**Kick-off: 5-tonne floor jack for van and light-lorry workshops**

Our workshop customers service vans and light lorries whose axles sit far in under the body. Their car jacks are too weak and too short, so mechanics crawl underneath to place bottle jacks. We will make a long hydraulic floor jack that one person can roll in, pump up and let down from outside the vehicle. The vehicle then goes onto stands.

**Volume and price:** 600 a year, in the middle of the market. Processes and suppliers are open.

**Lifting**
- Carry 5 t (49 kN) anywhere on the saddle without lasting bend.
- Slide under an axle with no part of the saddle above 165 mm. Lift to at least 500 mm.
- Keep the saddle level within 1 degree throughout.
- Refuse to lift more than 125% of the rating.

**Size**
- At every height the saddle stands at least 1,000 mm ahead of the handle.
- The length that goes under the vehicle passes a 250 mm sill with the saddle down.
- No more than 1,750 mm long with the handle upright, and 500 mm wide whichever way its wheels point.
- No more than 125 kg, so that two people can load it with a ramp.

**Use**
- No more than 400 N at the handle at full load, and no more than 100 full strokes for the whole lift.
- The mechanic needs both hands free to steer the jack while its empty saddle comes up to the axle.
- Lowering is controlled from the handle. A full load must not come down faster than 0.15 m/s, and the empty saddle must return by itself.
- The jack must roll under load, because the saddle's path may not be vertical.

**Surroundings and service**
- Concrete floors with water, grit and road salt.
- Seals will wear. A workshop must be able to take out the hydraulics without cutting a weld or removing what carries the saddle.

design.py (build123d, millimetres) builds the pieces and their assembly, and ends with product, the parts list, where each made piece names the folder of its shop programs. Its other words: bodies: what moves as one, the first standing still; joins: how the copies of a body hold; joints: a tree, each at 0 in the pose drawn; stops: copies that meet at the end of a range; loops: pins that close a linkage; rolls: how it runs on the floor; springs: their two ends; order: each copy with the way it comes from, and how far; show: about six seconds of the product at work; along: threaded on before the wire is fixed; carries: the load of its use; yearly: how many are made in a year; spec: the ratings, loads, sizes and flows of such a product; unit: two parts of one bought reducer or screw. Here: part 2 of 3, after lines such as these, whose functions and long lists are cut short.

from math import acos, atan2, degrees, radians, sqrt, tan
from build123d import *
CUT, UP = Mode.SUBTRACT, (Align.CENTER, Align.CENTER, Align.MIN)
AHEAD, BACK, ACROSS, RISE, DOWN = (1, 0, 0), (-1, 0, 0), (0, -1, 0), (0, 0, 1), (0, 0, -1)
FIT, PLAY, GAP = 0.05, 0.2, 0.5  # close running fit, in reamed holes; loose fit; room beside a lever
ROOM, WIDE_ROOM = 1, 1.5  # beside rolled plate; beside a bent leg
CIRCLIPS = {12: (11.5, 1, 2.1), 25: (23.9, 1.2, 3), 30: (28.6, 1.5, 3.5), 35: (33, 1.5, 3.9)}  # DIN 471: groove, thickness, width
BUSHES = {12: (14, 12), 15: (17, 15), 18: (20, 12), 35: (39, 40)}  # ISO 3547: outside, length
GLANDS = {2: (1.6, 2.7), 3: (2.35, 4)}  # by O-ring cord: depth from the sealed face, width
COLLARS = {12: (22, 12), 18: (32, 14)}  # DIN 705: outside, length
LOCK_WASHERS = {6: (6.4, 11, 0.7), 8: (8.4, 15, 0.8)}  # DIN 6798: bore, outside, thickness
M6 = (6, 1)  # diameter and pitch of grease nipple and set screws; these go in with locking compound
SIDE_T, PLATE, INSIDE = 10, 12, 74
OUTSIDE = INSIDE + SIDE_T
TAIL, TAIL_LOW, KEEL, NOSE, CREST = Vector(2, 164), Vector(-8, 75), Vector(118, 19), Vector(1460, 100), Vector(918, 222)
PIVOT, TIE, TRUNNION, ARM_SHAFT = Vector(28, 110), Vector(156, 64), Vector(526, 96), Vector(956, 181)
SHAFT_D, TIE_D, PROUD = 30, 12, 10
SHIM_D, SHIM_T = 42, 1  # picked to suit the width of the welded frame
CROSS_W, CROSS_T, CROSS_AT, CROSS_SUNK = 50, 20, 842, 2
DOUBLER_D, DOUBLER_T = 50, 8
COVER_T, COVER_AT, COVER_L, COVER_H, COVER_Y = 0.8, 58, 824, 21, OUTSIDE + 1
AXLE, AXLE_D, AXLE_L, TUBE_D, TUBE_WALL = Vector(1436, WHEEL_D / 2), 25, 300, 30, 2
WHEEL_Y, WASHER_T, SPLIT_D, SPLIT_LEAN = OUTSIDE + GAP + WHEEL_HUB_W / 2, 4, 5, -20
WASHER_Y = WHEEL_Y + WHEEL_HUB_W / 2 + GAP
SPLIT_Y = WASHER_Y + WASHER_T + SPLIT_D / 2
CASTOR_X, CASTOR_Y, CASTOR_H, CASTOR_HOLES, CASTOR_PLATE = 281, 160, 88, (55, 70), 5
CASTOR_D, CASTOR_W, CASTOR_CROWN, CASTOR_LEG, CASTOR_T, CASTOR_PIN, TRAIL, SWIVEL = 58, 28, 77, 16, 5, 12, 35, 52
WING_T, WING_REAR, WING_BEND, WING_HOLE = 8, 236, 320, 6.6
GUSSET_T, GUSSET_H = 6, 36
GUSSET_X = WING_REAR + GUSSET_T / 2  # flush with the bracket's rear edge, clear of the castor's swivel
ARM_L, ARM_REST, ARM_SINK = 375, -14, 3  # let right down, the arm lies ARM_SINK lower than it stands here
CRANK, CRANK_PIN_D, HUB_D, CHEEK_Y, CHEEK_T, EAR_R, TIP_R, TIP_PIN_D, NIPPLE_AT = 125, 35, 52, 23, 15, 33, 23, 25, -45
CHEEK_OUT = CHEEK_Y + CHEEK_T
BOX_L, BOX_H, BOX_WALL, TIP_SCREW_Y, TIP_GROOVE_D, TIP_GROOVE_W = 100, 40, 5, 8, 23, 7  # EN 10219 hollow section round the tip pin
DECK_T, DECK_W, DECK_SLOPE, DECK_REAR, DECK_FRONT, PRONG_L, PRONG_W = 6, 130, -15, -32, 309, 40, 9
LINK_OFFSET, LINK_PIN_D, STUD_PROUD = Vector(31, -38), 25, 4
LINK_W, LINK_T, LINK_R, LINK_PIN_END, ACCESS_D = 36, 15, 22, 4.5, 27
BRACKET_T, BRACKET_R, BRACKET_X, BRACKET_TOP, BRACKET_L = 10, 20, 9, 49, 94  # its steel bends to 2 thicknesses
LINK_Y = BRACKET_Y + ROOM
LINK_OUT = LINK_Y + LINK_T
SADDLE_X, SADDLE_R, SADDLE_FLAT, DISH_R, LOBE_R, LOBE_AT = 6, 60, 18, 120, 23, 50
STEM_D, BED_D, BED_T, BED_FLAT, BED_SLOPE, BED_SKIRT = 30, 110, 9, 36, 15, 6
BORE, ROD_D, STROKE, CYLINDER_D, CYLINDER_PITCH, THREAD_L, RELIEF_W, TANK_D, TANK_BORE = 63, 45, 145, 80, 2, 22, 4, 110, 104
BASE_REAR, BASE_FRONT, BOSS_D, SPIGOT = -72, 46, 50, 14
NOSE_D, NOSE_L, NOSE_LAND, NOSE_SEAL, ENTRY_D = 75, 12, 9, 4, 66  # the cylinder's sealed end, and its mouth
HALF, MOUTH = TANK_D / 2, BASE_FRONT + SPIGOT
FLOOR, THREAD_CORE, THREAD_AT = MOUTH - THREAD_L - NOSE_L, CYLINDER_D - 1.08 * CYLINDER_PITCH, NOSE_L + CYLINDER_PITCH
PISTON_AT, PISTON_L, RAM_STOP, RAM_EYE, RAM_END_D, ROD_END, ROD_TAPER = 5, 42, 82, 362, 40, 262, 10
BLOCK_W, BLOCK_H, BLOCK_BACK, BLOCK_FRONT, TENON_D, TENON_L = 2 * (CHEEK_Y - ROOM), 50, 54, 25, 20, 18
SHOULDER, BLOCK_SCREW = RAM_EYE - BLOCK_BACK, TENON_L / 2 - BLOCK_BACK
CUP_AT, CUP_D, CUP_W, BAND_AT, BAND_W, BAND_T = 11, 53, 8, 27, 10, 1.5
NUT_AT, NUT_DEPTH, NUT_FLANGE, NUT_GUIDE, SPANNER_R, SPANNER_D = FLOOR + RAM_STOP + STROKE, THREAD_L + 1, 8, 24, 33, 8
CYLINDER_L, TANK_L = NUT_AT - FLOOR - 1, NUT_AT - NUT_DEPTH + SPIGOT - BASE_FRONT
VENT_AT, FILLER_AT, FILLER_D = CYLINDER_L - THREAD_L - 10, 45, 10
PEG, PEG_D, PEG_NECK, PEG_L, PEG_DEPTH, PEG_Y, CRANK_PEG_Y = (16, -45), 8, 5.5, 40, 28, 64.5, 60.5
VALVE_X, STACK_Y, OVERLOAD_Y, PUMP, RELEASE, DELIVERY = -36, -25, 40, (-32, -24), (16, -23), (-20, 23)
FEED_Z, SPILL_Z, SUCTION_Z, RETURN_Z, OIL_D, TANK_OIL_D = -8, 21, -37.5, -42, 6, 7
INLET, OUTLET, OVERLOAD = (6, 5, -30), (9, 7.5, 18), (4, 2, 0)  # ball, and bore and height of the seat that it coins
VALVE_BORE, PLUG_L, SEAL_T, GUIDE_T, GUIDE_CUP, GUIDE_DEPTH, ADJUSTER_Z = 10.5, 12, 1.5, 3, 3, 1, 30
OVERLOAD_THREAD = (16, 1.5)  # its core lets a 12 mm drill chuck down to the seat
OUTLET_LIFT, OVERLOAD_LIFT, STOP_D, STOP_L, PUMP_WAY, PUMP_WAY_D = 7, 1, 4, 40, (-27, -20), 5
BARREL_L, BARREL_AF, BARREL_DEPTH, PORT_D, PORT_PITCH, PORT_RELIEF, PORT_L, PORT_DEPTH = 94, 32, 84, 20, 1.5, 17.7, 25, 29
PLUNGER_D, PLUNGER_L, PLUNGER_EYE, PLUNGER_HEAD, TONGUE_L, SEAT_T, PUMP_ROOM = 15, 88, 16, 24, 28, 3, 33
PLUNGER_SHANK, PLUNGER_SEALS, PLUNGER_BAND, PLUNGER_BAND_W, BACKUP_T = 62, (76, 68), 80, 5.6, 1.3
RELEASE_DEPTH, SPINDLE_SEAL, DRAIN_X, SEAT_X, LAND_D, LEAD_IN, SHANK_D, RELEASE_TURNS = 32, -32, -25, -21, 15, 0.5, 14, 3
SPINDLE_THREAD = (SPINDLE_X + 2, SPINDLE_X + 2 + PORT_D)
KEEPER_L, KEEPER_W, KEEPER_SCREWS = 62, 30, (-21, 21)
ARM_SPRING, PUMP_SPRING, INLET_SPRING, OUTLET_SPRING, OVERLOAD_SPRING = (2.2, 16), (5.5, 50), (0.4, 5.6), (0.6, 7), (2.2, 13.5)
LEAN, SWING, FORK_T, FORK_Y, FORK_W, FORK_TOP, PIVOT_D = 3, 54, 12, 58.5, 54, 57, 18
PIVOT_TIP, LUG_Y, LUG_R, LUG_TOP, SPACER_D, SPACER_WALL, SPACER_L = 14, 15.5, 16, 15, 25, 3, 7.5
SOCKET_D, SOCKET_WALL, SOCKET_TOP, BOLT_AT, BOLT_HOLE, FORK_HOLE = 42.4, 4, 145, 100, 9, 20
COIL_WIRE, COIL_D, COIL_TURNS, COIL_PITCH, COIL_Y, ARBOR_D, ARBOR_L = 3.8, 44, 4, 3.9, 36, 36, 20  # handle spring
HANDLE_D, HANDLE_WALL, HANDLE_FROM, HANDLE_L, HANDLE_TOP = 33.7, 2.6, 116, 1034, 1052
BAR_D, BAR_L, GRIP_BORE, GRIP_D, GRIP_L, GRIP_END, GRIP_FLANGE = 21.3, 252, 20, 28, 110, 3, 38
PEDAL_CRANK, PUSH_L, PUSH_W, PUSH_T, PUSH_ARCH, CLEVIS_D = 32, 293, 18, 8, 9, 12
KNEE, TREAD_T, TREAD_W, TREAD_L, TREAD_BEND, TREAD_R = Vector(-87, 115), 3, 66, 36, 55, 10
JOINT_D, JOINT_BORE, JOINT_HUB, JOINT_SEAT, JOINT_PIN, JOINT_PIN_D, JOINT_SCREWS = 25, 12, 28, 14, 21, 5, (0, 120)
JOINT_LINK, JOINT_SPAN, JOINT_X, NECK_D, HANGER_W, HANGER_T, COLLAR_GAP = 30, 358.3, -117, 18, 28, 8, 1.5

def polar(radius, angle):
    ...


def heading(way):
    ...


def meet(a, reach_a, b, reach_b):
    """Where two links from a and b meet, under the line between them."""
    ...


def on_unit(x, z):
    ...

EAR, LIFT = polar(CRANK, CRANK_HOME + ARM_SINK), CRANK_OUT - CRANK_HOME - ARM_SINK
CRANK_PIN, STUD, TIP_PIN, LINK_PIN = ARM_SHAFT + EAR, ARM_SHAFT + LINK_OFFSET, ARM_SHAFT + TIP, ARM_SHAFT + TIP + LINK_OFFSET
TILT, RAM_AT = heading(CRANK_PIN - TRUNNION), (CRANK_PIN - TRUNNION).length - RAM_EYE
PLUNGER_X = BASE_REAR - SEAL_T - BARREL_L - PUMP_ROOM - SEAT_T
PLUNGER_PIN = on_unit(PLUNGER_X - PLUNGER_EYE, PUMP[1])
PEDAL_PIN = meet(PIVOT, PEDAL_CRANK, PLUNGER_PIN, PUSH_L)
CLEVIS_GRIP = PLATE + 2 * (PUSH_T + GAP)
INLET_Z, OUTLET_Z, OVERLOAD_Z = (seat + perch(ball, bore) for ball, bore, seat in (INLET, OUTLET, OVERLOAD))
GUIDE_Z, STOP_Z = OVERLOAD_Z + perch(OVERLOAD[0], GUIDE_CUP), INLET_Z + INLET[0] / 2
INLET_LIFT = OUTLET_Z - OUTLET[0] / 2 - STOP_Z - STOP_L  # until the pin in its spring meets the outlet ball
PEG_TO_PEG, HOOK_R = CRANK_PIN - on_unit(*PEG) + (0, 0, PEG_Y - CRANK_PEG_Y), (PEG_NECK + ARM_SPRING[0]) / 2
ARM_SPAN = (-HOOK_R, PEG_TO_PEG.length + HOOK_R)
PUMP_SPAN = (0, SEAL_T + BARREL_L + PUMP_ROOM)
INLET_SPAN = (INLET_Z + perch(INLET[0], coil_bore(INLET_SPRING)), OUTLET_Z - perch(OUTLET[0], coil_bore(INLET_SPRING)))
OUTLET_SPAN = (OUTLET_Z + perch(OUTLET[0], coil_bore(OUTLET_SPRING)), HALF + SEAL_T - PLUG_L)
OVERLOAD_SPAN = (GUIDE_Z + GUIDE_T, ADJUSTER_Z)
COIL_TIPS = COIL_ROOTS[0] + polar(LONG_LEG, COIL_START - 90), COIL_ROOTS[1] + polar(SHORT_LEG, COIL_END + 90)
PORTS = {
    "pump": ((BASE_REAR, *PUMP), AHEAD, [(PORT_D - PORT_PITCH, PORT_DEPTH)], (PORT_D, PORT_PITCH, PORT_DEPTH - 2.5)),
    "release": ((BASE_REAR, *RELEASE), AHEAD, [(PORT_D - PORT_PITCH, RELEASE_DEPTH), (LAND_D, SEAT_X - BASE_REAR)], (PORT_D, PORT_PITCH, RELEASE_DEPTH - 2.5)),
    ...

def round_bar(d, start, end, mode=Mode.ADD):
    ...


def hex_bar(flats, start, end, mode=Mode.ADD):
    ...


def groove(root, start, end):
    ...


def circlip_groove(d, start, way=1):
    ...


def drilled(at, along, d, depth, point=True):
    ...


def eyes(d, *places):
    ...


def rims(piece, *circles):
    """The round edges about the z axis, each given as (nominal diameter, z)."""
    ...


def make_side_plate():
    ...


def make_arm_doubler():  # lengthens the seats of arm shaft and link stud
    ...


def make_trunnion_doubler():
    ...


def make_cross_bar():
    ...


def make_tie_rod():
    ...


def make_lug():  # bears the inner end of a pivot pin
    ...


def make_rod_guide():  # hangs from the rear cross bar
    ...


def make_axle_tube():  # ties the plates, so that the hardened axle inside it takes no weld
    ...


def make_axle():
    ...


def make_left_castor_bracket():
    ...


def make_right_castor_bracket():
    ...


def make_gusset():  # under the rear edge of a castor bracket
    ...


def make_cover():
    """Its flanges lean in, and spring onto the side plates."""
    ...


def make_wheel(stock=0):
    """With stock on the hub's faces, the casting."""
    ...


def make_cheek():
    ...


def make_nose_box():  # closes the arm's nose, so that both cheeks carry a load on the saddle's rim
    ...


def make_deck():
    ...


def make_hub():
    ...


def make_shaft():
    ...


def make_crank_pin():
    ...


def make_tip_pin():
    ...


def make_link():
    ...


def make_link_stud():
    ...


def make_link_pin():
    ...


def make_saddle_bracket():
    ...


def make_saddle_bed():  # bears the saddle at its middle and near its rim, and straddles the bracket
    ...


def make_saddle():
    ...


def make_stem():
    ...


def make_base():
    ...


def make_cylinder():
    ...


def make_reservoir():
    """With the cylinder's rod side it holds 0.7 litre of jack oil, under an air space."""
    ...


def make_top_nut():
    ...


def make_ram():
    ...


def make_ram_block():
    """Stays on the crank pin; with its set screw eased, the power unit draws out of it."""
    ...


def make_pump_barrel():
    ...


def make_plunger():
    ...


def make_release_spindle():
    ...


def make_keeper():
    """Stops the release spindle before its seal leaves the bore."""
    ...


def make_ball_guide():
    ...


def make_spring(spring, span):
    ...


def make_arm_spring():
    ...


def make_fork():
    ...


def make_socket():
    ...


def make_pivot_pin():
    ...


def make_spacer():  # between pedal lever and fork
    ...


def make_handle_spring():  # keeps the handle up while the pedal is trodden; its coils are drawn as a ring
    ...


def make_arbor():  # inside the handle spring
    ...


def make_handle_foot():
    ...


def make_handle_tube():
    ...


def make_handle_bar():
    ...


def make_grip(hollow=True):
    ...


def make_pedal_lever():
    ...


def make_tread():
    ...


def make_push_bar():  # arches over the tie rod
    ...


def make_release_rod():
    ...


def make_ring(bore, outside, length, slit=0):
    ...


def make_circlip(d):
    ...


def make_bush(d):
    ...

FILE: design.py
def make_o_ring(bore, cord):
    with BuildPart() as ring:
        Torus((bore + cord) / 2, cord / 2)
    return ring.part


def make_ball(d):
    with BuildPart() as ball:
        Sphere(d / 2)
    return ball.part


def make_dowel(d, length):
    with BuildPart() as dowel:
        round_bar(d, 0, length)
        chamfer(dowel.edges().filter_by(GeomType.CIRCLE), d / 10)
    return dowel.part

def make_bolt(d, length, flats, head):
    with BuildPart() as bolt:
        hex_bar(flats, 0, head)
        round_bar(d, -length, 0)
    return bolt.part


def make_plug(d, length, head_d=0, head=0, key=0):
    """A push-in plug with a bead, or with a key size a socket screw."""
    with BuildPart() as plug:
        round_bar(d, -length, 0)
        if head:
            round_bar(head_d, 0, head)
            fillet(rims(plug, (head_d, head)), 1)
        if key:
            hex_bar(key, head - key * 0.75, head, CUT)
        else:
            with Locations((0, 0, 2.5 - length)):
                Torus(d / 2 - 0.5, 1.2)
    return plug.part


def make_collar(d):
    outside, length = COLLARS[d]
    with BuildPart() as collar:
        add(make_ring(d, outside, length))
        drilled((0, 0, length / 2), BACK, M6[0], outside)
    return collar.part


def make_weld_nut():
    with BuildPart() as nut:
        hex_bar(14, 0, 6.5)
        round_bar(8, 0, 6.5, CUT)
    return nut.part


def make_dome_nut():
    with BuildPart() as nut:
        round_bar(9.5, 0, 12)
        fillet(rims(nut, (9.5, 12)), 4.6)
        hex_bar(10, 0, 4.8)
        round_bar(6, 0, 7.2, CUT)
    return nut.part


def make_split_pin():
    reach = AXLE_D / 2 + 1
    with BuildPart() as pin:
        Cylinder(SPLIT_D / 2 - PLAY, 2 * reach + 2, rotation=(90, 0, 0))
        with Locations((0, reach + 3)):
            Torus(3.2, 1.3)
        for side in (1, -1):
            with Locations(Plane((0, -reach, 0), z_dir=(side, -0.8, 0))):
                Cylinder(1.3, 8, align=UP)
    return pin.part


def make_clevis_pin():
    with BuildPart() as pin:
        round_bar(CLEVIS_D - 2 * FIT, 0, CLEVIS_GRIP + 4)
        round_bar(16, -3, 0)
        circlip_groove(CLEVIS_D, CLEVIS_GRIP + PLAY)
    return pin.part


def make_spring_peg():
    with BuildPart() as peg:
        round_bar(PEG_D, 5 - PEG_L, 5)
        groove(PEG_NECK, -1.5, 1.5)
    return peg.part


def make_u_cup():
    root, bore = CUP_D / 2, BORE / 2
    with BuildPart() as cup:
        with BuildSketch(Plane.XZ):
            Polygon((root - 0.5, 0), (root + 1.5, 0), (root + 2.5, 4), (bore - 1.5, 0), (bore + 0.5, 0), (bore, CUP_W), (root, CUP_W), align=None)
        revolve()
    return cup.part


def make_grease_nipple():
    with BuildPart() as nipple:
        add(make_bolt(6, 6, 7, 3))
        round_bar(4, 3, 6)
        with Locations((0, 0, 7.5)):
            Sphere(3.25)
    return nipple.part


def make_castor_plate():
    with BuildPart() as plate:
        with BuildSketch(Plane.XY.offset(CASTOR_H)):
            RectangleRounded(CASTOR_HOLES[0] + 14, CASTOR_HOLES[1] + 14, 7)
            with GridLocations(*CASTOR_HOLES, 2, 2):
                Circle(WING_HOLE / 2, mode=CUT)
        extrude(amount=-CASTOR_PLATE)
        round_bar(58, CASTOR_CROWN, CASTOR_H)
    return plate.part


def make_castor_fork():
    axle = (-TRAIL, CASTOR_D / 2)
    with BuildPart() as fork:
        round_bar(66, CASTOR_CROWN - 5, CASTOR_CROWN)
        with BuildSketch(Plane.XZ.offset(CASTOR_LEG), Plane.XZ.offset(-CASTOR_LEG - CASTOR_T)):
            with BuildLine():
                eye = CenterArc(axle, 13, 180, 130)
                Polyline(eye @ 1, (26, CASTOR_CROWN - 10), (26, CASTOR_CROWN), (-26, CASTOR_CROWN), eye @ 0 + (2, 18), eye @ 0)
            make_face()
            eyes(CASTOR_PIN, axle)
        extrude(amount=CASTOR_T)
    return fork.part


def make_castor_axle():
    with BuildPart() as axle:
        Cylinder(CASTOR_PIN / 2, 2 * (CASTOR_LEG + CASTOR_T))
        for start in (CASTOR_LEG + CASTOR_T, -CASTOR_LEG - CASTOR_T - 5):
            hex_bar(14, start, start + 5)
    return axle.part


def make_castor_wheel():
    with BuildPart() as wheel:
        Cylinder(CASTOR_D / 2, CASTOR_W)
        fillet(wheel.edges().filter_by(GeomType.CIRCLE), 4)
        for side in (1, -1):
            round_bar(CASTOR_D - 14, side * 10, side * CASTOR_W / 2, CUT)
        Cylinder(11, 2 * (CASTOR_LEG - GAP))
        Cylinder((CASTOR_PIN + PLAY) / 2, 2 * CASTOR_LEG, mode=CUT)
    return wheel.part


def joint_gap():
    """What is cut from the end of a round to leave the two ears of a universal joint; their pin lies along x."""
    with BuildPart() as gap:
        with BuildSketch(Plane.YZ):
            Rectangle(2 * JOINT_D, 2 * JOINT_SEAT)
            with Locations((0, JOINT_SEAT)):
                SlotCenterToCenter(2 * JOINT_SEAT, 11, rotation=90, mode=CUT)
            Circle(3)
        extrude(amount=JOINT_D, both=True)
        Box(14, 2 * JOINT_D, 2 * JOINT_SEAT)
    return gap.part


def make_joint_yoke(fixing):
    with BuildPart() as yoke:
        round_bar(JOINT_D, -6, JOINT_HUB)
        add(joint_gap(), mode=CUT)
        if fixing == "square":
            Box(JOINT_BORE, JOINT_BORE, JOINT_HUB, align=UP, mode=CUT)
        else:
            round_bar(JOINT_BORE + FIT, 0, JOINT_HUB, CUT)
        if fixing == "pin":
            drilled((0, JOINT_D, JOINT_PIN), ACROSS, JOINT_PIN_D, 2 * JOINT_D)
        if fixing == "screws":  # tightened with the valve shut and the handle's bar square
            for turn in JOINT_SCREWS:
                drilled((0, 0, JOINT_PIN), polar(1, turn), 8, JOINT_D)
    return yoke.part


def make_joint_link():
    with BuildPart() as link:
        round_bar(JOINT_D, -6, JOINT_LINK + 6)
        add([place * joint_gap() for place in (Pos(), Pos(Z=JOINT_LINK) * Rot(X=180))], mode=CUT)
    return link.part


def make_joint_cross():
    with BuildPart() as cross:
        Box(13.8, 13.8, 9)
        chamfer(cross.edges().filter_by(Axis.Z), 2)
        for turn in ((90, 0, 0), (0, 90, 0)):
            Cylinder(2.95, JOINT_D - 1, rotation=turn)
    return cross.part


# Places. In the jack's own frame x runs to the nose and y to the left; the nose points along the floor's -y.

JACK = Rot(Z=-90)
FORE, LEFT = JACK.x_axis.direction, JACK.y_axis.direction


def at(place, y=0):
    return JACK * Pos(place.X, y, place.Y)


def spot(place, y=0):
    return at(place, y).position


def side_view(place, y=0, turn=0):
    """For a piece drawn in the side view, whose z runs from y toward the right."""
    return at(place, y) * Rot(X=90) * Rot(Z=turn)


def pair(place, inner, thickness, turn=0, middle=0):
    return [side_view(place, middle + y, turn) for y in (-inner, inner + thickness)]


def outward(place, y=0):
    """Right and left, with z away from the middle; with a negative y, toward it."""
    return [at(place) * Rot(X=turn) * Pos(Z=y) for turn in ((90, -90) if y >= 0 else (-90, 90))]


def along_ram(x, y=0, z=0):
    return UNIT * Pos(x, y, z) * Rot(Y=90)


def aimed(centre, way, pin):
    return Plane(centre, pin, way).location


UNIT, FORK = at(TRUNNION) * Rot(Y=-TILT), at(PIVOT) * Rot(Y=-LEAN)
RAM_AXIS, STACK_AXIS, HANDLE_AXIS = UNIT.x_axis.direction, UNIT.z_axis.direction, FORK.z_axis.direction
RAKE = heading(CREST - TAIL)

HUB, SADDLE = side_view(ARM_SHAFT, 0, 90 + NIPPLE_AT), at(TIP_PIN + (SADDLE_X, BRACKET_TOP))
CASTORS = [JACK * Pos(CASTOR_X, y) for y in (-CASTOR_Y, CASTOR_Y)]
CASTOR_AXLES = [castor * Rot(Z=SWIVEL) * Pos(-TRAIL, 0, CASTOR_D / 2) * Rot(X=90) for castor in CASTORS]
CASTOR_BOLTS = [castor * hole for hole in GridLocations(*CASTOR_HOLES, 2, 2) for castor in CASTORS]
STACK, RELIEF = UNIT * Pos(VALVE_X, STACK_Y), UNIT * Pos(VALVE_X, OVERLOAD_Y)
MOUTHS = {port: UNIT * Plane(mouth, RISE if way == AHEAD else AHEAD, -Vector(way)).location for port, (mouth, way, *_) in PORTS.items()}
OILWAY_PLUGS = [MOUTHS[port] for port in ("feed", "drain", "inlet seat")]
WELD_NUT = FORK * Pos(0, -SOCKET_D / 2, BOLT_AT) * Rot(X=90)
M8_SEATS = [*(MOUTHS["release"] * Pos(x, 0, PLATE) for x in KEEPER_SCREWS), WELD_NUT * Pos(Z=6.5)]
SHAFT_ENDS, PIVOT_COLLARS = outward(ARM_SHAFT, OUTSIDE) + outward(TRUNNION, OUTSIDE), outward(PIVOT, FORK_Y + GAP)

BLOCK, COIL = UNIT * Pos(X=RAM_AT + RAM_EYE), side_view(PIVOT, COIL_Y)
HOOK = aimed(spot(on_unit(*PEG), PEG_Y), spot(PEG_TO_PEG, -PEG_TO_PEG.Z), spot(PEG_TO_PEG).cross(LEFT))

# The release line: three joint centres, the first on the pivot, and the pins of their crosses
VALVE_JOINT = on_unit(JOINT_X, RELEASE[1])
CENTRES = [spot(PIVOT), spot(meet(PIVOT, JOINT_LINK, VALVE_JOINT, sqrt(JOINT_SPAN**2 - RELEASE[0]**2))), spot(VALVE_JOINT, RELEASE[0])]
LINK_WAY, ROD_WAY = (CENTRES[1] - CENTRES[0]).normalized(), (CENTRES[2] - CENTRES[1]).normalized()
FOOT_PIN, ROD_PIN = FORK.x_axis.direction, ROD_WAY.cross(LEFT).normalized()
SPINDLE_PIN = ROD_PIN.cross(RAM_AXIS).normalized()
YOKES = [aimed(CENTRES[1], ROD_WAY, ROD_PIN), aimed(CENTRES[2], -ROD_WAY, ROD_PIN)]
YOKE_SCREWS = [YOKES[1] * Rot(Z=turn) * Pos(JOINT_BORE / 2, 0, JOINT_PIN) * Rot(Y=90) for turn in JOINT_SCREWS]
VALVE_SOCKET = aimed(CENTRES[2], RAM_AXIS, SPINDLE_PIN)
CROSSES = [aimed(centre, a.cross(b), a) for centre, a, b in zip(CENTRES, (FOOT_PIN, LEFT, ROD_PIN), (LEFT, ROD_PIN, SPINDLE_PIN))]
ROD_EYE = Axis(CENTRES[1], ROD_WAY).intersect(Plane(spot(PIVOT), z_dir=FOOT_PIN).offset(FORK_W / 2 + CROSS_W + HANGER_T / 2))
ROD_COLLARS = [aimed(ROD_EYE, way, ROD_PIN) * Pos(Z=HANGER_T / 2 + COLLAR_GAP) for way in (-ROD_WAY, ROD_WAY)]  # set so that both halves of the double joint bend alike

if __name__ == "__main__":
    set_screw = Pos(Z=8) * make_plug(6, 8, key=3)
    assembly = Compound(children=[
        *[place * make_side_plate() for place in pair(Vector(), INSIDE, SIDE_T)],  # Side plate
        *[place * make_arm_doubler() for place in pair(ARM_SHAFT, INSIDE - DOUBLER_T, DOUBLER_T)],  # Arm doubler
        *[place * make_trunnion_doubler() for place in outward(TRUNNION, -INSIDE)],  # Trunnion doubler
        FORK * Pos(FORK_W / 2, 0, LUG_TOP) * make_cross_bar(),  # Cross bar-1
        at(TAIL) * Rot(Y=-RAKE) * Pos(CROSS_AT, 0, -CROSS_T - CROSS_SUNK) * make_cross_bar(),  # Cross bar-2
        side_view(TIE) * make_tie_rod(),  # Tie rod-1
        *[place * make_lug() for place in pair(PIVOT, LUG_Y, SIDE_T, LEAN)],  # Lug
        aimed(ROD_EYE, FOOT_PIN, LEFT) * Pos(Z=-HANGER_T / 2) * make_rod_guide(),  # Rod guide-1
        side_view(AXLE, INSIDE) * make_axle_tube(),  # Axle tube-1
        side_view(AXLE, 0, SPLIT_LEAN) * make_axle(),  # Axle-1
        JACK * Pos(WING_BEND, -OUTSIDE, CASTOR_H) * make_right_castor_bracket(),  # Right castor bracket-1
        JACK * Pos(WING_BEND, OUTSIDE, CASTOR_H) * make_left_castor_bracket(),  # Left castor bracket-1
        *[aimed(spot(Vector(GUSSET_X - way * GUSSET_T / 2, CASTOR_H), way * OUTSIDE), FORE * way, LEFT * way) * make_gusset() for way in (-1, 1)],  # Gusset
        at(TAIL) * Rot(Y=-RAKE) * Pos(X=COVER_AT) * make_cover(),  # Cover-1
        *[place * make_wheel() for place in outward(AXLE, WHEEL_Y)],  # Wheel
        *[place * make_ring(AXLE_D, 44, WASHER_T) for place in outward(AXLE, WASHER_Y)],  # Axle washer
        *[side_view(AXLE, y, SPLIT_LEAN) * make_split_pin() for y in (-SPLIT_Y, SPLIT_Y)],  # Split pin
        *[place * make_castor_plate() for place in CASTORS],  # Castor plate
        *[place * Rot(Z=SWIVEL) * make_castor_fork() for place in CASTORS],  # Castor fork
        *[place * make_castor_axle() for place in CASTOR_AXLES],  # Castor axle
        *[place * make_castor_wheel() for place in CASTOR_AXLES],  # Castor wheel
        *[place * Pos(Z=CASTOR_H - CASTOR_PLATE) * Rot(X=180) * make_bolt(6, 20, 10, 4) for place in CASTOR_BOLTS],  # Castor bolt
        *[place * Pos(Z=CASTOR_H + WING_T) * make_ring(*LOCK_WASHERS[6]) for place in CASTOR_BOLTS],  # Castor washer
        *[place * Pos(Z=CASTOR_H + WING_T + LOCK_WASHERS[6][2]) * make_dome_nut() for place in CASTOR_BOLTS],  # Dome nut
        *[side_view(shaft) * make_shaft() for shaft in (ARM_SHAFT, TRUNNION)],  # Shaft
        *[place * make_ring(SHAFT_D, SHIM_D, SHIM_T) for place in SHAFT_ENDS],  # Shim
        *[place * Pos(Z=SHIM_T + GAP) * make_circlip(SHAFT_D) for place in SHAFT_ENDS],  # Shaft circlip
        *[place * make_cheek() for place in pair(ARM_SHAFT, CHEEK_Y, CHEEK_T)],  # Cheek
        side_view(TIP_PIN) * make_nose_box(),  # Nose box-1
        HUB * make_hub(),  # Hub-1
        HUB * Rot(X=90) * Pos(Z=HUB_D / 2) * make_grease_nipple(),  # Grease nipple-1
        at(ARM_SHAFT) * Rot(Y=-DECK_SLOPE) * Pos(Z=HUB_D / 2) * make_deck(),  # Deck-1
        outward(CRANK_PIN)[1] * make_crank_pin(),  # Crank pin-1
        *[place * make_circlip(CRANK_PIN_D) for place in outward(CRANK_PIN, CHEEK_OUT + GAP)],  # Crank circlip
        BLOCK * make_ram_block(),  # Ram block-1
        side_view(CRANK_PIN, BUSHES[CRANK_PIN_D][1] / 2) * make_bush(CRANK_PIN_D),  # Crank bush-1
        side_view(TIP_PIN) * make_saddle_bracket(),  # Saddle bracket-1
        SADDLE * make_saddle_bed(),  # Saddle bed-1
        side_view(TIP_PIN) * make_tip_pin(),  # Tip pin-1
        *[place * Rot(Y=90) * Pos(Z=TIP_GROOVE_D / 2) * set_screw for place in pair(TIP_PIN, TIP_SCREW_Y, 0, 90)],  # Set screw
        side_view(LINK_PIN) * make_link_pin(),  # Link pin-1
        *[place * make_link() for place in pair(STUD, LINK_Y, LINK_T, ARM_REST)],  # Link
        *[place * make_link_stud() for place in outward(STUD)],  # Link stud
        *[place * make_circlip(LINK_PIN_D) for place in outward(STUD, ROOM - LINK_Y) + outward(LINK_PIN, LINK_OUT + GAP)],  # Link circlip
        SADDLE * Pos(Z=BED_T) * make_saddle(),  # Saddle-1
        SADDLE * make_stem(),  # Stem-1
        SADDLE * Rot(X=180) * Pos(Z=BRACKET_T + ROOM) * make_circlip(STEM_D),  # Stem circlip-1
        UNIT * make_base(),  # Base-1
        along_ram(FLOOR) * Rot(Z=-90) * make_cylinder(),  # Cylinder-1
        along_ram(FLOOR + NOSE_SEAL) * make_o_ring(70, 3),  # Cylinder seal-1
        along_ram(FLOOR + NOSE_SEAL + GLANDS[3][1] / 2) * make_ring(NOSE_D - 2 * GLANDS[3][0], NOSE_D - FIT, BAND_T, GAP),  # Cylinder backup ring-1
        along_ram(BASE_FRONT) * Rot(Z=-90) * make_reservoir(),  # Reservoir-1
        *[along_ram(BASE_FRONT + x) * make_o_ring(99, 3) for x in (SPIGOT / 2, TANK_L - SPIGOT / 2)],  # Reservoir seal
        UNIT * Pos(BASE_FRONT + FILLER_AT, 0, HALF) * make_plug(FILLER_D + 1, 7, 16, 4),  # Filler plug-1
        along_ram(MOUTH - 8, STACK_Y, SUCTION_Z) * make_ring(TANK_OIL_D - GAP, TANK_OIL_D + 2 * FIT, 30),  # Strainer-1
        along_ram(NUT_AT) * make_top_nut(),  # Top nut-1
        along_ram(NUT_AT + NUT_GUIDE / 2) * make_o_ring(44, 3),  # Rod seal-1
        along_ram(RAM_AT) * make_ram(),  # Ram-1
        along_ram(RAM_AT + CUP_AT) * make_u_cup(),  # Piston seal-1
        along_ram(RAM_AT + CUP_AT + CUP_W) * make_ring(CUP_D, BORE - FIT, BAND_T, GAP),  # Backup ring-1
        along_ram(RAM_AT + BAND_AT + PLAY / 2) * make_ring(BORE - 2 * BAND_T, BORE - FIT, BAND_W - PLAY, 2),  # Guide band-1
        along_ram(BASE_REAR - SEAL_T, *PUMP) * make_pump_barrel(),  # Pump barrel-1
        along_ram(BASE_REAR - SEAL_T - BARREL_L, *PUMP) * make_bush(PLUNGER_D),  # Barrel bush-1
        MOUTHS["pump"] * make_ring(20.2, 26, SEAL_T),  # Barrel washer-1
        along_ram(PLUNGER_X, *PUMP) * make_plunger(),  # Plunger-1
        *[along_ram(PLUNGER_X + x, *PUMP) * make_o_ring(11.5, 2) for x in PLUNGER_SEALS],  # Plunger seal
        *[along_ram(PLUNGER_X + x - GLANDS[2][1] / 2 - BACKUP_T, *PUMP) * make_ring(11.8, PLUNGER_D - FIT, BACKUP_T, PLAY) for x in PLUNGER_SEALS],  # Plunger backup ring
        along_ram(PLUNGER_X + PLUNGER_BAND + PLAY / 2, *PUMP) * make_ring(PLUNGER_D - 2 * BAND_T, PLUNGER_D - FIT, PLUNGER_BAND_W - PLAY, GAP),  # Plunger band-1
        along_ram(PLUNGER_X, *PUMP) * make_ring(17, 50, SEAT_T),  # Spring seat-1
        MOUTHS["pump"] * make_spring(PUMP_SPRING, PUMP_SPAN),  # Pump spring-1
        STACK * Pos(Z=INLET_Z) * make_ball(INLET[0]),  # Inlet ball-1
        STACK * Pos(Z=INLET_SPAN[0]) * make_spring(INLET_SPRING, INLET_SPAN),  # Inlet spring-1
        STACK * Pos(Z=STOP_Z) * make_dowel(STOP_D, STOP_L),  # Inlet stop pin-1
        STACK * Pos(Z=OUTLET_Z) * make_ball(OUTLET[0]),  # Outlet ball-1
        STACK * Pos(Z=OUTLET_SPAN[0]) * make_spring(OUTLET_SPRING, OUTLET_SPAN),  # Outlet spring-1
        RELIEF * Pos(Z=OVERLOAD_Z) * make_ball(OVERLOAD[0]),  # Overload ball-1
        RELIEF * Pos(Z=GUIDE_Z) * make_ball_guide(),  # Ball guide-1
        RELIEF * Pos(Z=OVERLOAD_SPAN[0]) * make_spring(OVERLOAD_SPRING, OVERLOAD_SPAN),  # Overload spring-1
        RELIEF * Pos(Z=ADJUSTER_Z + PLUG_L) * make_plug(OVERLOAD_THREAD[0], PLUG_L, key=8),  # Adjusting screw-1
        MOUTHS["overload"] * make_ring(16.2, 20, SEAL_T),  # Overload washer-1
        MOUTHS["overload"] * Pos(Z=SEAL_T) * make_plug(OVERLOAD_THREAD[0], PLUG_L, 21, 3, 8),  # Overload plug-1
        MOUTHS["check valves"] * make_ring(12.2, 17, SEAL_T),  # Plug washer-1
        MOUTHS["check valves"] * Pos(Z=SEAL_T) * make_plug(12, PLUG_L, 17, 3, 6),  # Valve plug-1
        *[place * make_ring(10.2, 14, SEAL_T) for place in OILWAY_PLUGS],  # Oilway washer
        *[place * Pos(Z=SEAL_T) * make_plug(10, 8, 14, 3, 5) for place in OILWAY_PLUGS],  # Oilway plug
        VALVE_SOCKET * Pos(Z=-JOINT_X) * make_release_spindle(),  # Release spindle-1
        along_ram(SPINDLE_SEAL, *RELEASE) * make_o_ring(11.5, 2),  # Spindle seal-1
        MOUTHS["release"] * make_keeper(),  # Keeper-1
        *[place * make_ring(*LOCK_WASHERS[8]) for place in M8_SEATS],  # Lock washer
        *[place * Pos(Z=LOCK_WASHERS[8][2]) * make_plug(8, 25, 13, 8, 6) for place in M8_SEATS[:2]],  # Keeper screw
        *[outward(peg, y)[1] * make_spring_peg() for peg, y in ((on_unit(*PEG), PEG_Y), (CRANK_PIN, CRANK_PEG_Y))],  # Spring peg
        HOOK * Pos(Z=ARM_SPAN[0]) * make_arm_spring(),  # Arm spring-1
        side_view(PIVOT, 0, LEAN) * make_fork(),  # Fork-1
        FORK * make_socket(),  # Socket-1
        WELD_NUT * make_weld_nut(),  # Weld nut-1
        M8_SEATS[2] * Pos(Z=LOCK_WASHERS[8][2]) * make_bolt(8, 16, 13, 5.3),  # Handle bolt-1
        *[place * make_pivot_pin() for place in outward(PIVOT)],  # Pivot pin

        side_view(PIVOT, PUMP[0] - PLATE / 2 - GAP) * make_spacer(),  # Spacer-1
        COIL * make_handle_spring(),  # Handle spring-1
        COIL * Pos(Z=-ARBOR_L / 2) * make_arbor(),  # Arbor-1
        *[place * make_collar(PIVOT_D) for place in PIVOT_COLLARS],  # Pivot collar
        *[place * Pos(FIT - PIVOT_D / 2, 0, COLLARS[PIVOT_D][1] / 2) * Rot(Y=-90) * set_screw for place in PIVOT_COLLARS],  # Set screw
        FORK * make_handle_foot(),  # Handle foot-1
        FORK * make_handle_tube(),  # Handle tube-1

        FORK * Pos(Z=HANDLE_TOP) * make_plug(HANDLE_D - 2 * HANDLE_WALL + PLAY, 6, HANDLE_D, 3),  # Handle cap-1
        FORK * Pos(0, BAR_L / 2, HANDLE_L) * Rot(X=90) * make_handle_bar(),  # Handle bar-1
        *[FORK * Pos(Z=HANDLE_L) * Rot(X=turn) * Pos(Z=BAR_L / 2 + GRIP_END - GRIP_L) * make_grip() for turn in (90, -90)],  # Grip
        side_view(PIVOT, PUMP[0] + PLATE / 2) * make_pedal_lever(),  # Pedal lever-1
        side_view(PIVOT, PUMP[0] + PLATE / 2) * make_bush(PIVOT_D),  # Pedal bush-1
        side_view(PEDAL_PIN, PUMP[0] + PLATE / 2) * make_bush(CLEVIS_D),  # Clevis bush-1
        side_view(PIVOT + KNEE, PUMP[0], -TREAD_BEND / 2) * make_tread(),  # Tread-1
        *[place * make_push_bar() for place in pair(PEDAL_PIN, PLATE / 2 + GAP, PUSH_T, heading(PLUNGER_PIN - PEDAL_PIN), PUMP[0])],  # Push bar
        *[side_view(pin, PUMP[0] + CLEVIS_GRIP / 2) * make_clevis_pin() for pin in (PEDAL_PIN, PLUNGER_PIN)],  # Clevis pin
        *[side_view(pin, PUMP[0] - CLEVIS_GRIP / 2 - PLAY) * make_circlip(CLEVIS_D) for pin in (PEDAL_PIN, PLUNGER_PIN)],  # Clevis circlip
        FORK * make_joint_yoke("square"),  # Double joint socket-1
        *[place * make_joint_cross() for place in CROSSES[:2]],  # Double joint cross
        aimed(CENTRES[0], LINK_WAY, LEFT) * make_joint_link(),  # Double joint link-1
        YOKES[0] * make_joint_yoke("pin"),  # Double joint yoke-1
        YOKES[0] * make_release_rod(),  # Release rod-1
        *[place * make_collar(JOINT_BORE) for place in ROD_COLLARS],  # Rod collar
        *[place * Pos(-JOINT_BORE / 2, 0, COLLARS[JOINT_BORE][1] / 2) * Rot(Y=-90) * set_screw for place in ROD_COLLARS],  # Set screw
        YOKES[1] * make_joint_yoke("screws"),  # Joint yoke-1
        VALVE_SOCKET * make_joint_yoke("square"),  # Joint socket-1
        CROSSES[2] * make_joint_cross(),  # Joint cross-1
        YOKES[0] * Pos(0, JOINT_D / 2, JOINT_PIN) * Rot(X=90) * make_ring(2.4, JOINT_PIN_D, JOINT_D),  # Spring pin-1
        *[place * Pos(Z=8) * make_plug(8, 8, key=4) for place in YOKE_SCREWS],  # Yoke screw
        BLOCK * Pos(BLOCK_SCREW, 0, 2 - TENON_D / 2) * Rot(X=180) * set_screw,  # Set screw-7
    ])


def made(material, finish, *names, **more):
    return {name: {"folder": name.lower().replace(" ", "_"), "material": material, "finish": finish, **more} for name in names}


def bought(name, finish="zinc steel", material="steel", **more):
    return {"bought": name, "finish": finish, "material": material, **more}


def male(d, pitch, start, end):
    return {"male": True, "d": d, "pitch": pitch, "from": (0, 0, start), "to": (0, 0, end)}


def female(mouth, way, d, pitch, depth):
    return {"male": False, "d": d, "pitch": pitch, "from": mouth, "to": Vector(mouth) + Vector(way) * depth}


def copies(name, last, first=1):
    return [f"{name}-{n}" for n in range(first, last + 1)]


def joint(name, on, moves, where, axis=-LEFT, kind="hinge", **more):
    return {"name": name, "type": kind, "on": on, "moves": moves, "at": where, "axis": axis, **more}


def control(name, span, *place, **more):
    return joint(name, *place, range=span, after={other: 0 for other in CONTROLS if other != name}, **more)


def spring(copy, place, span, start, end):
    return {"copy": copy, "from": [start, (place * Pos(Z=span[0])).position], "to": [end, (place * Pos(Z=span[1])).position]}


def put(way, travel, *names):
    return {"put": names, "from": way, "travel": travel}


def in_turn(way, travel, *names):
    return [put(way, travel, name) for name in names]


def both_sides(travel, name, first=1):
    return [put(-LEFT, travel, f"{name}-{first}"), put(LEFT, travel, f"{name}-{first + 1}")]


def group(name, first, *steps):
    return {"group": name, "steps": [{"put": [first]}, *steps]}


CONTROLS = ("lift", "pump", "pedal", "release")
RED, BLACK, OILED = "#d21f1a paint", "black paint", "blackened steel"
S235, S355, C45, CRMO = "mild steel S235", "structural steel S355", "steel C45", "alloy steel 42CrMo4"  # 42CrMo4 bar and tube come quenched and tempered, its plate annealed
S500, S690 = "structural steel S500MC", "structural steel S690QL"
CASTOR = "heavy swivel castor, 58 mm steel wheel, 1000 kg static"
JOINT = "universal joint DIN 808 12 x 25 x 56, one square bore, one tapped for two set screws"
OIL_BAR = 540  # lifts the rated load at any height, with friction; 475 bar without
IN_TANK, IN_PUMP, IN_CYLINDER = ((UNIT * Pos(place)).position for place in (
    (MOUTH + 30, 0, -46), (BASE_REAR + PORT_DEPTH - 3, *PUMP), (FLOOR + 20, 0, 0)))

product = {
    "name": "Long-chassis hydraulic trolley jack, 5 t",
    "yearly": 600,
    "pieces": {
        **made(S500, RED, "Side plate", "Cheek", "Saddle bracket"),
        **made(S690, OILED, "Link stud"),
        **made(S355, RED, "Arm doubler", "Trunnion doubler", "Cross bar", "Lug", "Rod guide", "Left castor bracket", "Right castor bracket",
               "Gusset", "Axle tube", "Hub", "Nose box", "Deck", "Saddle bed", "Link", "Fork", "Socket", "Pedal lever", "Push bar"),
        **made(S235, RED, "Tie rod", "Reservoir"),
        **made("steel DC01", RED, "Tread"),
        **made(CRMO, RED, "Axle", "Pivot pin"),
        **made(C45, BLACK, "Saddle", "Stem"),
        **made("galvanised steel DX51D", "zinc steel", "Cover", flexible=True),
        **made("cast iron", BLACK, "Wheel"),
        **made(S355, BLACK, "Handle foot", "Handle tube", "Handle bar"),
        **made(C45, OILED, "Base", threads=[female((MOUTH, 0, 0), BACK, CYLINDER_D, CYLINDER_PITCH, THREAD_L - RELIEF_W),
                                            *[female(mouth, way, *thread) for mouth, way, _, thread in PORTS.values()]]),
        **made(CRMO, "steel", "Cylinder", threads=[male(CYLINDER_D, CYLINDER_PITCH, THREAD_AT, NOSE_L + THREAD_L),
                                                   male(CYLINDER_D, CYLINDER_PITCH, CYLINDER_L, CYLINDER_L - THREAD_L)]),
        **made(C45, OILED, "Top nut", threads=[female((0, 0, -NUT_DEPTH), RISE, CYLINDER_D, CYLINDER_PITCH, NUT_DEPTH - RELIEF_W)]),
        **made(CRMO, OILED, "Pump barrel", threads=[male(PORT_D, PORT_PITCH, PORT_L, 3)]),
        **made(CRMO, OILED, "Release spindle", threads=[male(PORT_D, PORT_PITCH, *SPINDLE_THREAD[::-1])]),
        **made(CRMO, OILED, "Shaft", "Crank pin", "Tip pin", "Link pin", "Ball guide"), **made(C45, OILED, "Ram block"),
        **made(C45, "chrome", "Ram"), **made(CRMO, "chrome", "Plunger"),
        **made(CRMO, "zinc steel", "Release rod"),
        **made(S355, "zinc steel", "Keeper", "Spacer", "Arbor"),
        **made("rubber NBR", "black rubber", "Grip"),
        **made("spring steel", OILED, "Arm spring", "Pump spring"), **made("spring steel", OILED, "Handle spring", flexible=True),
        **made("spring steel", "steel", "Inlet spring", "Outlet spring", "Overload spring"),
        "Castor plate": bought(CASTOR), "Castor fork": bought(CASTOR, "brass"), "Castor axle": bought(CASTOR),
        "Castor wheel": bought(CASTOR, BLACK),
        **{f"Double joint {part}": bought("double universal joint DIN 808 12 x 25 x 86, one square bore", OILED) for part in ("socket", "cross", "link", "yoke")},
        **{f"Joint {part}": bought(JOINT, OILED) for part in ("socket", "cross")},
        "Joint yoke": bought(JOINT, OILED, threads=[female(polar(JOINT_BORE / 2, turn) + (0, 0, JOINT_PIN), polar(1, turn), 8, 1.25, (JOINT_D - JOINT_BORE) / 2)
                                                    for turn in JOINT_SCREWS]),
        **{f"{name} circlip": bought(f"circlip DIN 471 {d} x {CIRCLIPS[d][1]}", finish, "spring steel", flexible=True) for name, d, finish in (
            ("Shaft", SHAFT_D, RED), ("Crank", CRANK_PIN_D, OILED), ("Stem", STEM_D, OILED), ("Link", LINK_PIN_D, OILED), ("Clevis", CLEVIS_D, OILED))},
        **{f"{name} bush": bought(f"wrapped PTFE-lined plain bush ISO 3547 {d} x {BUSHES[d][0]} x {BUSHES[d][1]}") for name, d in (
            ("Crank", CRANK_PIN_D), ("Pedal", PIVOT_D), ("Clevis", CLEVIS_D), ("Barrel", PLUNGER_D))},
        **{name: {"bought": size} for name, size in {
            "Castor bolt": "ISO4017 M6x20", "Dome nut": "DIN1587 M6", "Handle bolt": "ISO4017 M8x16", "Set screw": "ISO4026 M6x8", "Yoke screw": "ISO4026 M8x8",
            "Keeper screw": "ISO4762 M8x25", "Inlet stop pin": "ISO2338 4x40", "Inlet ball": "BALL 6", "Outlet ball": "BALL 9", "Overload ball": "BALL 4"}.items()},
        **{f"{name} seal": bought(f"ORING {size}", "black rubber", "rubber NBR") for name, size in {
            "Cylinder": "70x3", "Reservoir": "99x3", "Rod": "44x3", "Plunger": "11.5x2", "Spindle": "11.5x2"}.items()},
        **{f"{name} washer": bought(f"sealing washer DIN 7603 {size} x 1.5", "copper", "copper") for name, size in {
            "Barrel": "20 x 26", "Overload": "16 x 20", "Plug": "12 x 17", "Oilway": "10 x 14"}.items()},
        **{f"{name} washer": bought(f"serrated lock washer DIN 6798 A {LOCK_WASHERS[d][0]}", material="spring steel") for name, d in (("Castor", 6), ("Lock", 8))},
        **{f"{name} collar": bought(f"shaft collar DIN 705 {d} x {outside} x {length}", threads=[female((-d / 2, 0, length / 2), BACK, *M6, (outside - d) / 2)])
           for name, (d, (outside, length)) in zip(("Rod", "Pivot"), COLLARS.items())},
        "Piston seal": bought("polyurethane U-cup 53 x 63 x 8", "blue plastic", "TPU"),
        "Backup ring": bought("split back-up ring 53 x 63 x 1.5", "white plastic", "PA6", flexible=True),
        "Plunger backup ring": bought("split back-up ring 11.8 x 15 x 1.3", "white plastic", "PTFE", flexible=True),
        "Cylinder backup ring": bought("split back-up ring 70.3 x 75 x 1.5", "white plastic", "PTFE", flexible=True),
        "Plunger band": bought("split guide band 12 x 15 x 5.4", "white plastic", "acetal (POM)", flexible=True),
        "Guide band": bought("split guide band 60 x 63 x 9.8", "white plastic", "acetal (POM)", flexible=True),
        "Filler plug": bought("vented filler plug 10", "black rubber", "rubber NBR"),
        "Handle cap": bought("ribbed tube plug 33.7", "black rubber", "TPE"),
        "Strainer": bought("rolled gauze strainer 8 x 30", "brass", "brass C260", flexible=True),  # drawn as sprung into its hole
        "Valve plug": bought("screw plug DIN 908 M12 x 1.5", threads=[male(12, 1.5, 0, -PLUG_L)]),
        "Oilway plug": bought("screw plug DIN 908 M10 x 1", threads=[male(10, 1, 0, -8)]),
        "Overload plug": bought("screw plug DIN 908 M16 x 1.5", threads=[male(*OVERLOAD_THREAD, 0, -PLUG_L)]),
        "Adjusting screw": bought("flat-point socket set screw M16 x 1.5 x 12 with locking patch", OILED, threads=[male(*OVERLOAD_THREAD, 0, -PLUG_L)]),
        "Grease nipple": bought("grease nipple DIN 71412 M6", threads=[male(*M6, 0, -6)]),
        "Weld nut": bought("weld nut DIN 929 M8", RED, S235, threads=[female((0, 0, 0), RISE, 8, 1.25, 6.5)]),
        "Shim": bought("shim ring DIN 988 30 x 42 x 1", RED),
        "Axle washer": bought("washer DIN 125 25 x 44 x 4", BLACK),
        "Spring seat": bought("washer DIN 9021 17 x 50 x 3"),
        "Split pin": bought("split pin ISO 1234 5 x 36", set=True),
        "Clevis pin": bought("hardened clevis pin with circlip groove 12 x 33"),
        "Spring peg": bought("grooved pin with neck DIN 1469 8 x 40"),
        "Spring pin": bought("spring pin ISO 8752 5 x 25", OILED, "spring steel"),
    },
    "bodies": {
        "frame": ["Side plate-1"],
        **{f"{side} {body}": [f"{name}-{n}" for name in names] for n, side in ((1, "right"), (2, "left")) for body, *names in (
            ("wheel", "Wheel"), ("castor", "Castor fork", "Castor axle"), ("roller", "Castor wheel"), ("link", "Link"))},
        "arm": [*copies("Cheek", 2), "Nose box-1", "Hub-1", "Deck-1", "Grease nipple-1", "Crank pin-1", *copies("Crank circlip", 2), "Spring peg-2",
                "Tip pin-1", *copies("Set screw", 2)],
        "bracket": ["Saddle bracket-1", "Saddle bed-1", "Link pin-1", *copies("Link circlip", 4, 3)],
        "saddle": ["Saddle-1", "Stem-1", "Stem circlip-1"],
        "unit": ["Base-1", "Cylinder-1", "Cylinder seal-1", "Cylinder backup ring-1", "Reservoir-1", *copies("Reservoir seal", 2), "Filler plug-1",
                 "Strainer-1", "Top nut-1", "Rod seal-1", "Pump barrel-1", "Barrel bush-1", "Barrel washer-1", "Pump spring-1", "Adjusting screw-1",
                 "Overload washer-1", "Overload plug-1", "Plug washer-1", "Valve plug-1", *copies("Oilway washer", 3), *copies("Oilway plug", 3),
                 "Keeper-1", *copies("Lock washer", 2), *copies("Keeper screw", 2), "Spring peg-1", "Arm spring-1"],
        "inlet valve": ["Inlet ball-1", "Inlet spring-1", "Inlet stop pin-1"],
        "outlet valve": ["Outlet ball-1", "Outlet spring-1"],
        "overload valve": ["Overload ball-1", "Ball guide-1", "Overload spring-1"],
        "ram": ["Ram-1", "Piston seal-1", "Backup ring-1", "Guide band-1", "Ram block-1", "Crank bush-1", "Set screw-7"],
        "plunger": ["Plunger-1", *copies("Plunger seal", 2), *copies("Plunger backup ring", 2), "Plunger band-1", "Spring seat-1"],
        "push bars": [*copies("Push bar", 2), *copies("Clevis pin", 2), *copies("Clevis circlip", 2)],
        "fork": ["Fork-1", "Socket-1", "Weld nut-1", "Lock washer-3", "Handle bolt-1"],
        "pedal": ["Pedal lever-1", "Tread-1", "Pedal bush-1", "Clevis bush-1"],
        "handle": ["Handle foot-1", "Handle tube-1", "Handle bar-1", "Handle cap-1", *copies("Grip", 2)],
        "drive socket": ["Double joint socket-1"], "upper cross": ["Double joint cross-1"],
        "joint link": ["Double joint link-1"], "lower cross": ["Double joint cross-2"],
        "release rod": ["Release rod-1", "Double joint yoke-1", "Joint yoke-1", "Spring pin-1", *copies("Yoke screw", 2),
                        *copies("Rod collar", 2), *copies("Set screw", 6, 5)],
        "valve cross": ["Joint cross-1"], "valve socket": ["Joint socket-1"],
        "spindle": ["Release spindle-1", "Spindle seal-1"],
    },
    "joins": [  # MIG fillets, whose beads are not drawn
        *[[part, f"Side plate-{n}", "weld"] for n in (1, 2) for part in ("Axle tube-1", "Tie rod-1", "Cross bar-1", "Cross bar-2")],
        *[[f"{part}-{n}", f"Side plate-{n}", "weld"] for n in (1, 2) for part in ("Arm doubler", "Trunnion doubler", "Gusset", "Link stud")],
        *[[part, f"Cheek-{n}", "weld"] for n in (1, 2) for part in ("Hub-1", "Nose box-1", "Deck-1")],
        *[[part, "Cross bar-1", "weld"] for part in ("Lug-1", "Lug-2", "Rod guide-1")],
        *[[*two, "weld"] for two in (
            ("Right castor bracket-1", "Side plate-1"), ("Left castor bracket-1", "Side plate-2"), ("Deck-1", "Hub-1"), ("Saddle bed-1", "Saddle bracket-1"),
            ("Stem-1", "Saddle-1"), ("Socket-1", "Fork-1"), ("Weld nut-1", "Socket-1"), ("Tread-1", "Pedal lever-1"),
            ("Handle foot-1", "Handle tube-1"), ("Handle bar-1", "Handle tube-1"), ("Gusset-1", "Right castor bracket-1"), ("Gusset-2", "Left castor bracket-1"))],
        *[[*two, "press"] for two in (
            ("Grip-1", "Handle bar-1"), ("Grip-2", "Handle bar-1"), ("Handle cap-1", "Handle tube-1"), ("Filler plug-1", "Reservoir-1"),
            ("Strainer-1", "Base-1"), ("Spring peg-1", "Base-1"), ("Spring peg-2", "Crank pin-1"),
            ("Spring pin-1", "Release rod-1"), ("Crank bush-1", "Ram block-1"), ("Barrel bush-1", "Pump barrel-1"),
            ("Pedal bush-1", "Pedal lever-1"), ("Clevis bush-1", "Pedal lever-1"))],
        *[[f"{clip} circlip-{n}", pin, "snap"] for clip, *pins in (
            ("Shaft", "Shaft-1", "Shaft-1", "Shaft-2", "Shaft-2"), ("Crank", "Crank pin-1", "Crank pin-1"), ("Stem", "Stem-1"),
            ("Link", "Link stud-1", "Link stud-2", "Link pin-1", "Link pin-1"), ("Clevis", "Clevis pin-1", "Clevis pin-2")) for n, pin in enumerate(pins, 1)],
        *[["Cover-1", plate, "rests"] for plate in copies("Side plate", 2)],  # its flanges, sprung by COVER_FREE, also grip them with 350 N a side
    ],

    "joints": [
        # Oil drives the ram, 1.65 mm for a stroke of the plunger, and holds it until release opens
        control("lift", [-ARM_SINK, LIFT], "frame", "arm", spot(ARM_SHAFT), holds_by="load"),
        joint("level", "arm", "bracket", spot(TIP_PIN)),
        joint("saddle", "bracket", "saddle", SADDLE.position, RISE),
        joint("trunnion", "frame", "unit", spot(TRUNNION)),
        joint("ram", "unit", "ram", spot(CRANK_PIN), RAM_AXIS, "slide"),
        control("pump", [0, SWING], "frame", "fork", spot(PIVOT), holds_by="hand"),  # let go, the springs lift it to its stop, and its own keeps it there
        control("pedal", [0, SWING], "fork", "pedal", spot(PIVOT, PUMP[0])),  # on the pivot pin; pump and pedal share one SWING
        joint("push", "pedal", "push bars", spot(PEDAL_PIN, PUMP[0])),
        joint("plunger", "unit", "plunger", spot(PLUNGER_PIN, PUMP[0]), RAM_AXIS, "slide"),
        # A pin stops the inlet ball; the others rise as far as the flow pushes them against their springs, mostly under 1 mm
        *[joint(valve, "unit", valve, (place * Pos(Z=z)).position, place.z_axis.direction, "slide", range=[0, lift], holds_by="load")
          for valve, place, z, lift in (("inlet valve", STACK, INLET_Z, INLET_LIFT), ("outlet valve", STACK, OUTLET_Z, OUTLET_LIFT),
                                        ("overload valve", RELIEF, OVERLOAD_Z, OVERLOAD_LIFT))],
        joint("twist", "fork", "handle", spot(PIVOT), HANDLE_AXIS),
        joint("drive socket", "handle", "drive socket", CENTRES[0], HANDLE_AXIS, "slide"),
        joint("upper cross", "drive socket", "upper cross", CENTRES[0], FOOT_PIN),
        joint("joint link", "upper cross", "joint link", CENTRES[0]),
        joint("lower cross", "joint link", "lower cross", CENTRES[1]),
        joint("release rod", "lower cross", "release rod", CENTRES[1], ROD_PIN),
        joint("valve cross", "release rod", "valve cross", CENTRES[2], ROD_PIN),
        control("release", [0, 360 * RELEASE_TURNS], "unit", "spindle", CENTRES[2], -RAM_AXIS, "screw", pitch=PORT_PITCH),
        joint("valve socket", "spindle", "valve socket", CENTRES[2], RAM_AXIS, "slide"),
        *[each for side, way, castor, axle in zip(("right", "left"), (-1, 1), CASTORS, CASTOR_AXLES) for each in (
            joint(f"{side} link", "frame", f"{side} link", spot(STUD, way * LINK_Y)),
            joint(f"{side} wheel", "frame", f"{side} wheel", spot(AXLE, way * WHEEL_Y)),
            joint(f"{side} castor", "frame", f"{side} castor", castor.position + (0, 0, CASTOR_H), RISE),
            joint(f"{side} roller", f"{side} castor", f"{side} roller", axle.position, axle.z_axis.direction))],
    ],
    "loops": [
        {"between": ["ram", "arm"], "at": spot(CRANK_PIN), "axis": LEFT},
        {"between": ["right link", "bracket"], "at": spot(LINK_PIN, -LINK_Y), "axis": LEFT},
        {"between": ["left link", "bracket"], "at": spot(LINK_PIN, LINK_Y), "axis": LEFT},
        {"between": ["push bars", "plunger"], "at": spot(PLUNGER_PIN, PUMP[0]), "axis": LEFT},
        {"between": ["release rod", "frame"], "type": "ball", "at": ROD_EYE},  # a loose eye between two collars
        *[{"between": ["valve cross", "valve socket"], "at": CENTRES[2] + SPINDLE_PIN * ear, "axis": SPINDLE_PIN} for ear in (8, -8)],
    ],
    "stops": [{"joint": name, "at": value, "between": between} for name, value, *between in (
        ("lift", -ARM_SINK, "Ram-1", "Base-1"), ("lift", LIFT, "Ram-1", "Top nut-1"),
        ("pump", 0, "Fork-1", "Cross bar-1"), ("pump", SWING, "Pedal lever-1", "Cross bar-1"),
        ("pedal", 0, "Pedal lever-1", "Fork-1"), ("pedal", SWING, "Pedal lever-1", "Cross bar-1"),
        ("release", 0, "Release spindle-1", "Base-1"), ("release", 360 * RELEASE_TURNS, "Release spindle-1", "Keeper-1"),
        ("inlet valve", 0, "Inlet ball-1", "Base-1"), ("inlet valve", INLET_LIFT, "Inlet stop pin-1", "Outlet ball-1"),
        ("outlet valve", 0, "Outlet ball-1", "Base-1"), ("overload valve", 0, "Overload ball-1", "Base-1"))],
    "springs": [
        spring("Arm spring-1", HOOK, ARM_SPAN, "unit", "arm"),
        spring("Pump spring-1", MOUTHS["pump"], PUMP_SPAN, "unit", "plunger"),
        spring("Inlet spring-1", STACK, INLET_SPAN, "inlet valve", "outlet valve"),
        spring("Outlet spring-1", STACK, OUTLET_SPAN, "outlet valve", "unit"),
        spring("Overload spring-1", RELIEF, OVERLOAD_SPAN, "overload valve", "unit"),
        {"copy": "Handle spring-1", **{end: [body, (COIL * Pos(tip)).position] for end, body, tip in zip(("from", "to"), ("frame", "fork"), COIL_TIPS)}},
    ],
    "rolls": {"along": FORE, "wheels": [["right wheel", "Wheel-1"], ["left wheel", "Wheel-2"]]},
    "order": [
        group("cross member", "Cross bar-1", put(-HANDLE_AXIS, 30, "Lug-1", "Lug-2"), put(FORE, 20, "Rod guide-1")),
        *[group(f"side {n}", f"Side plate-{n}", put(-out, 20, f"Arm doubler-{n}", f"Trunnion doubler-{n}"),
                *in_turn(out, 50, f"{side} castor bracket-1", f"Gusset-{n}"))
          for n, side, out in ((1, "Right", -LEFT), (2, "Left", LEFT))],
        group("frame", "@side 1", *in_turn(LEFT, 120, "@cross member", "Cross bar-2", "Tie rod-1", "Axle tube-1", "@side 2"),
              *both_sides(50, "Link stud")),  # last, into holes reamed together with those of the shafts
        group("arm", "Hub-1", *both_sides(80, "Cheek"), put(FORE, 110, "Nose box-1"), put(RISE, 40, "Deck-1"),
              put(spot(polar(1, NIPPLE_AT)), 150, "Grease nipple-1")),
        group("bracket", "Saddle bracket-1", put(RISE, 30, "Saddle bed-1")),
        group("block", "Ram block-1", put(LEFT, 50, "Crank bush-1")),
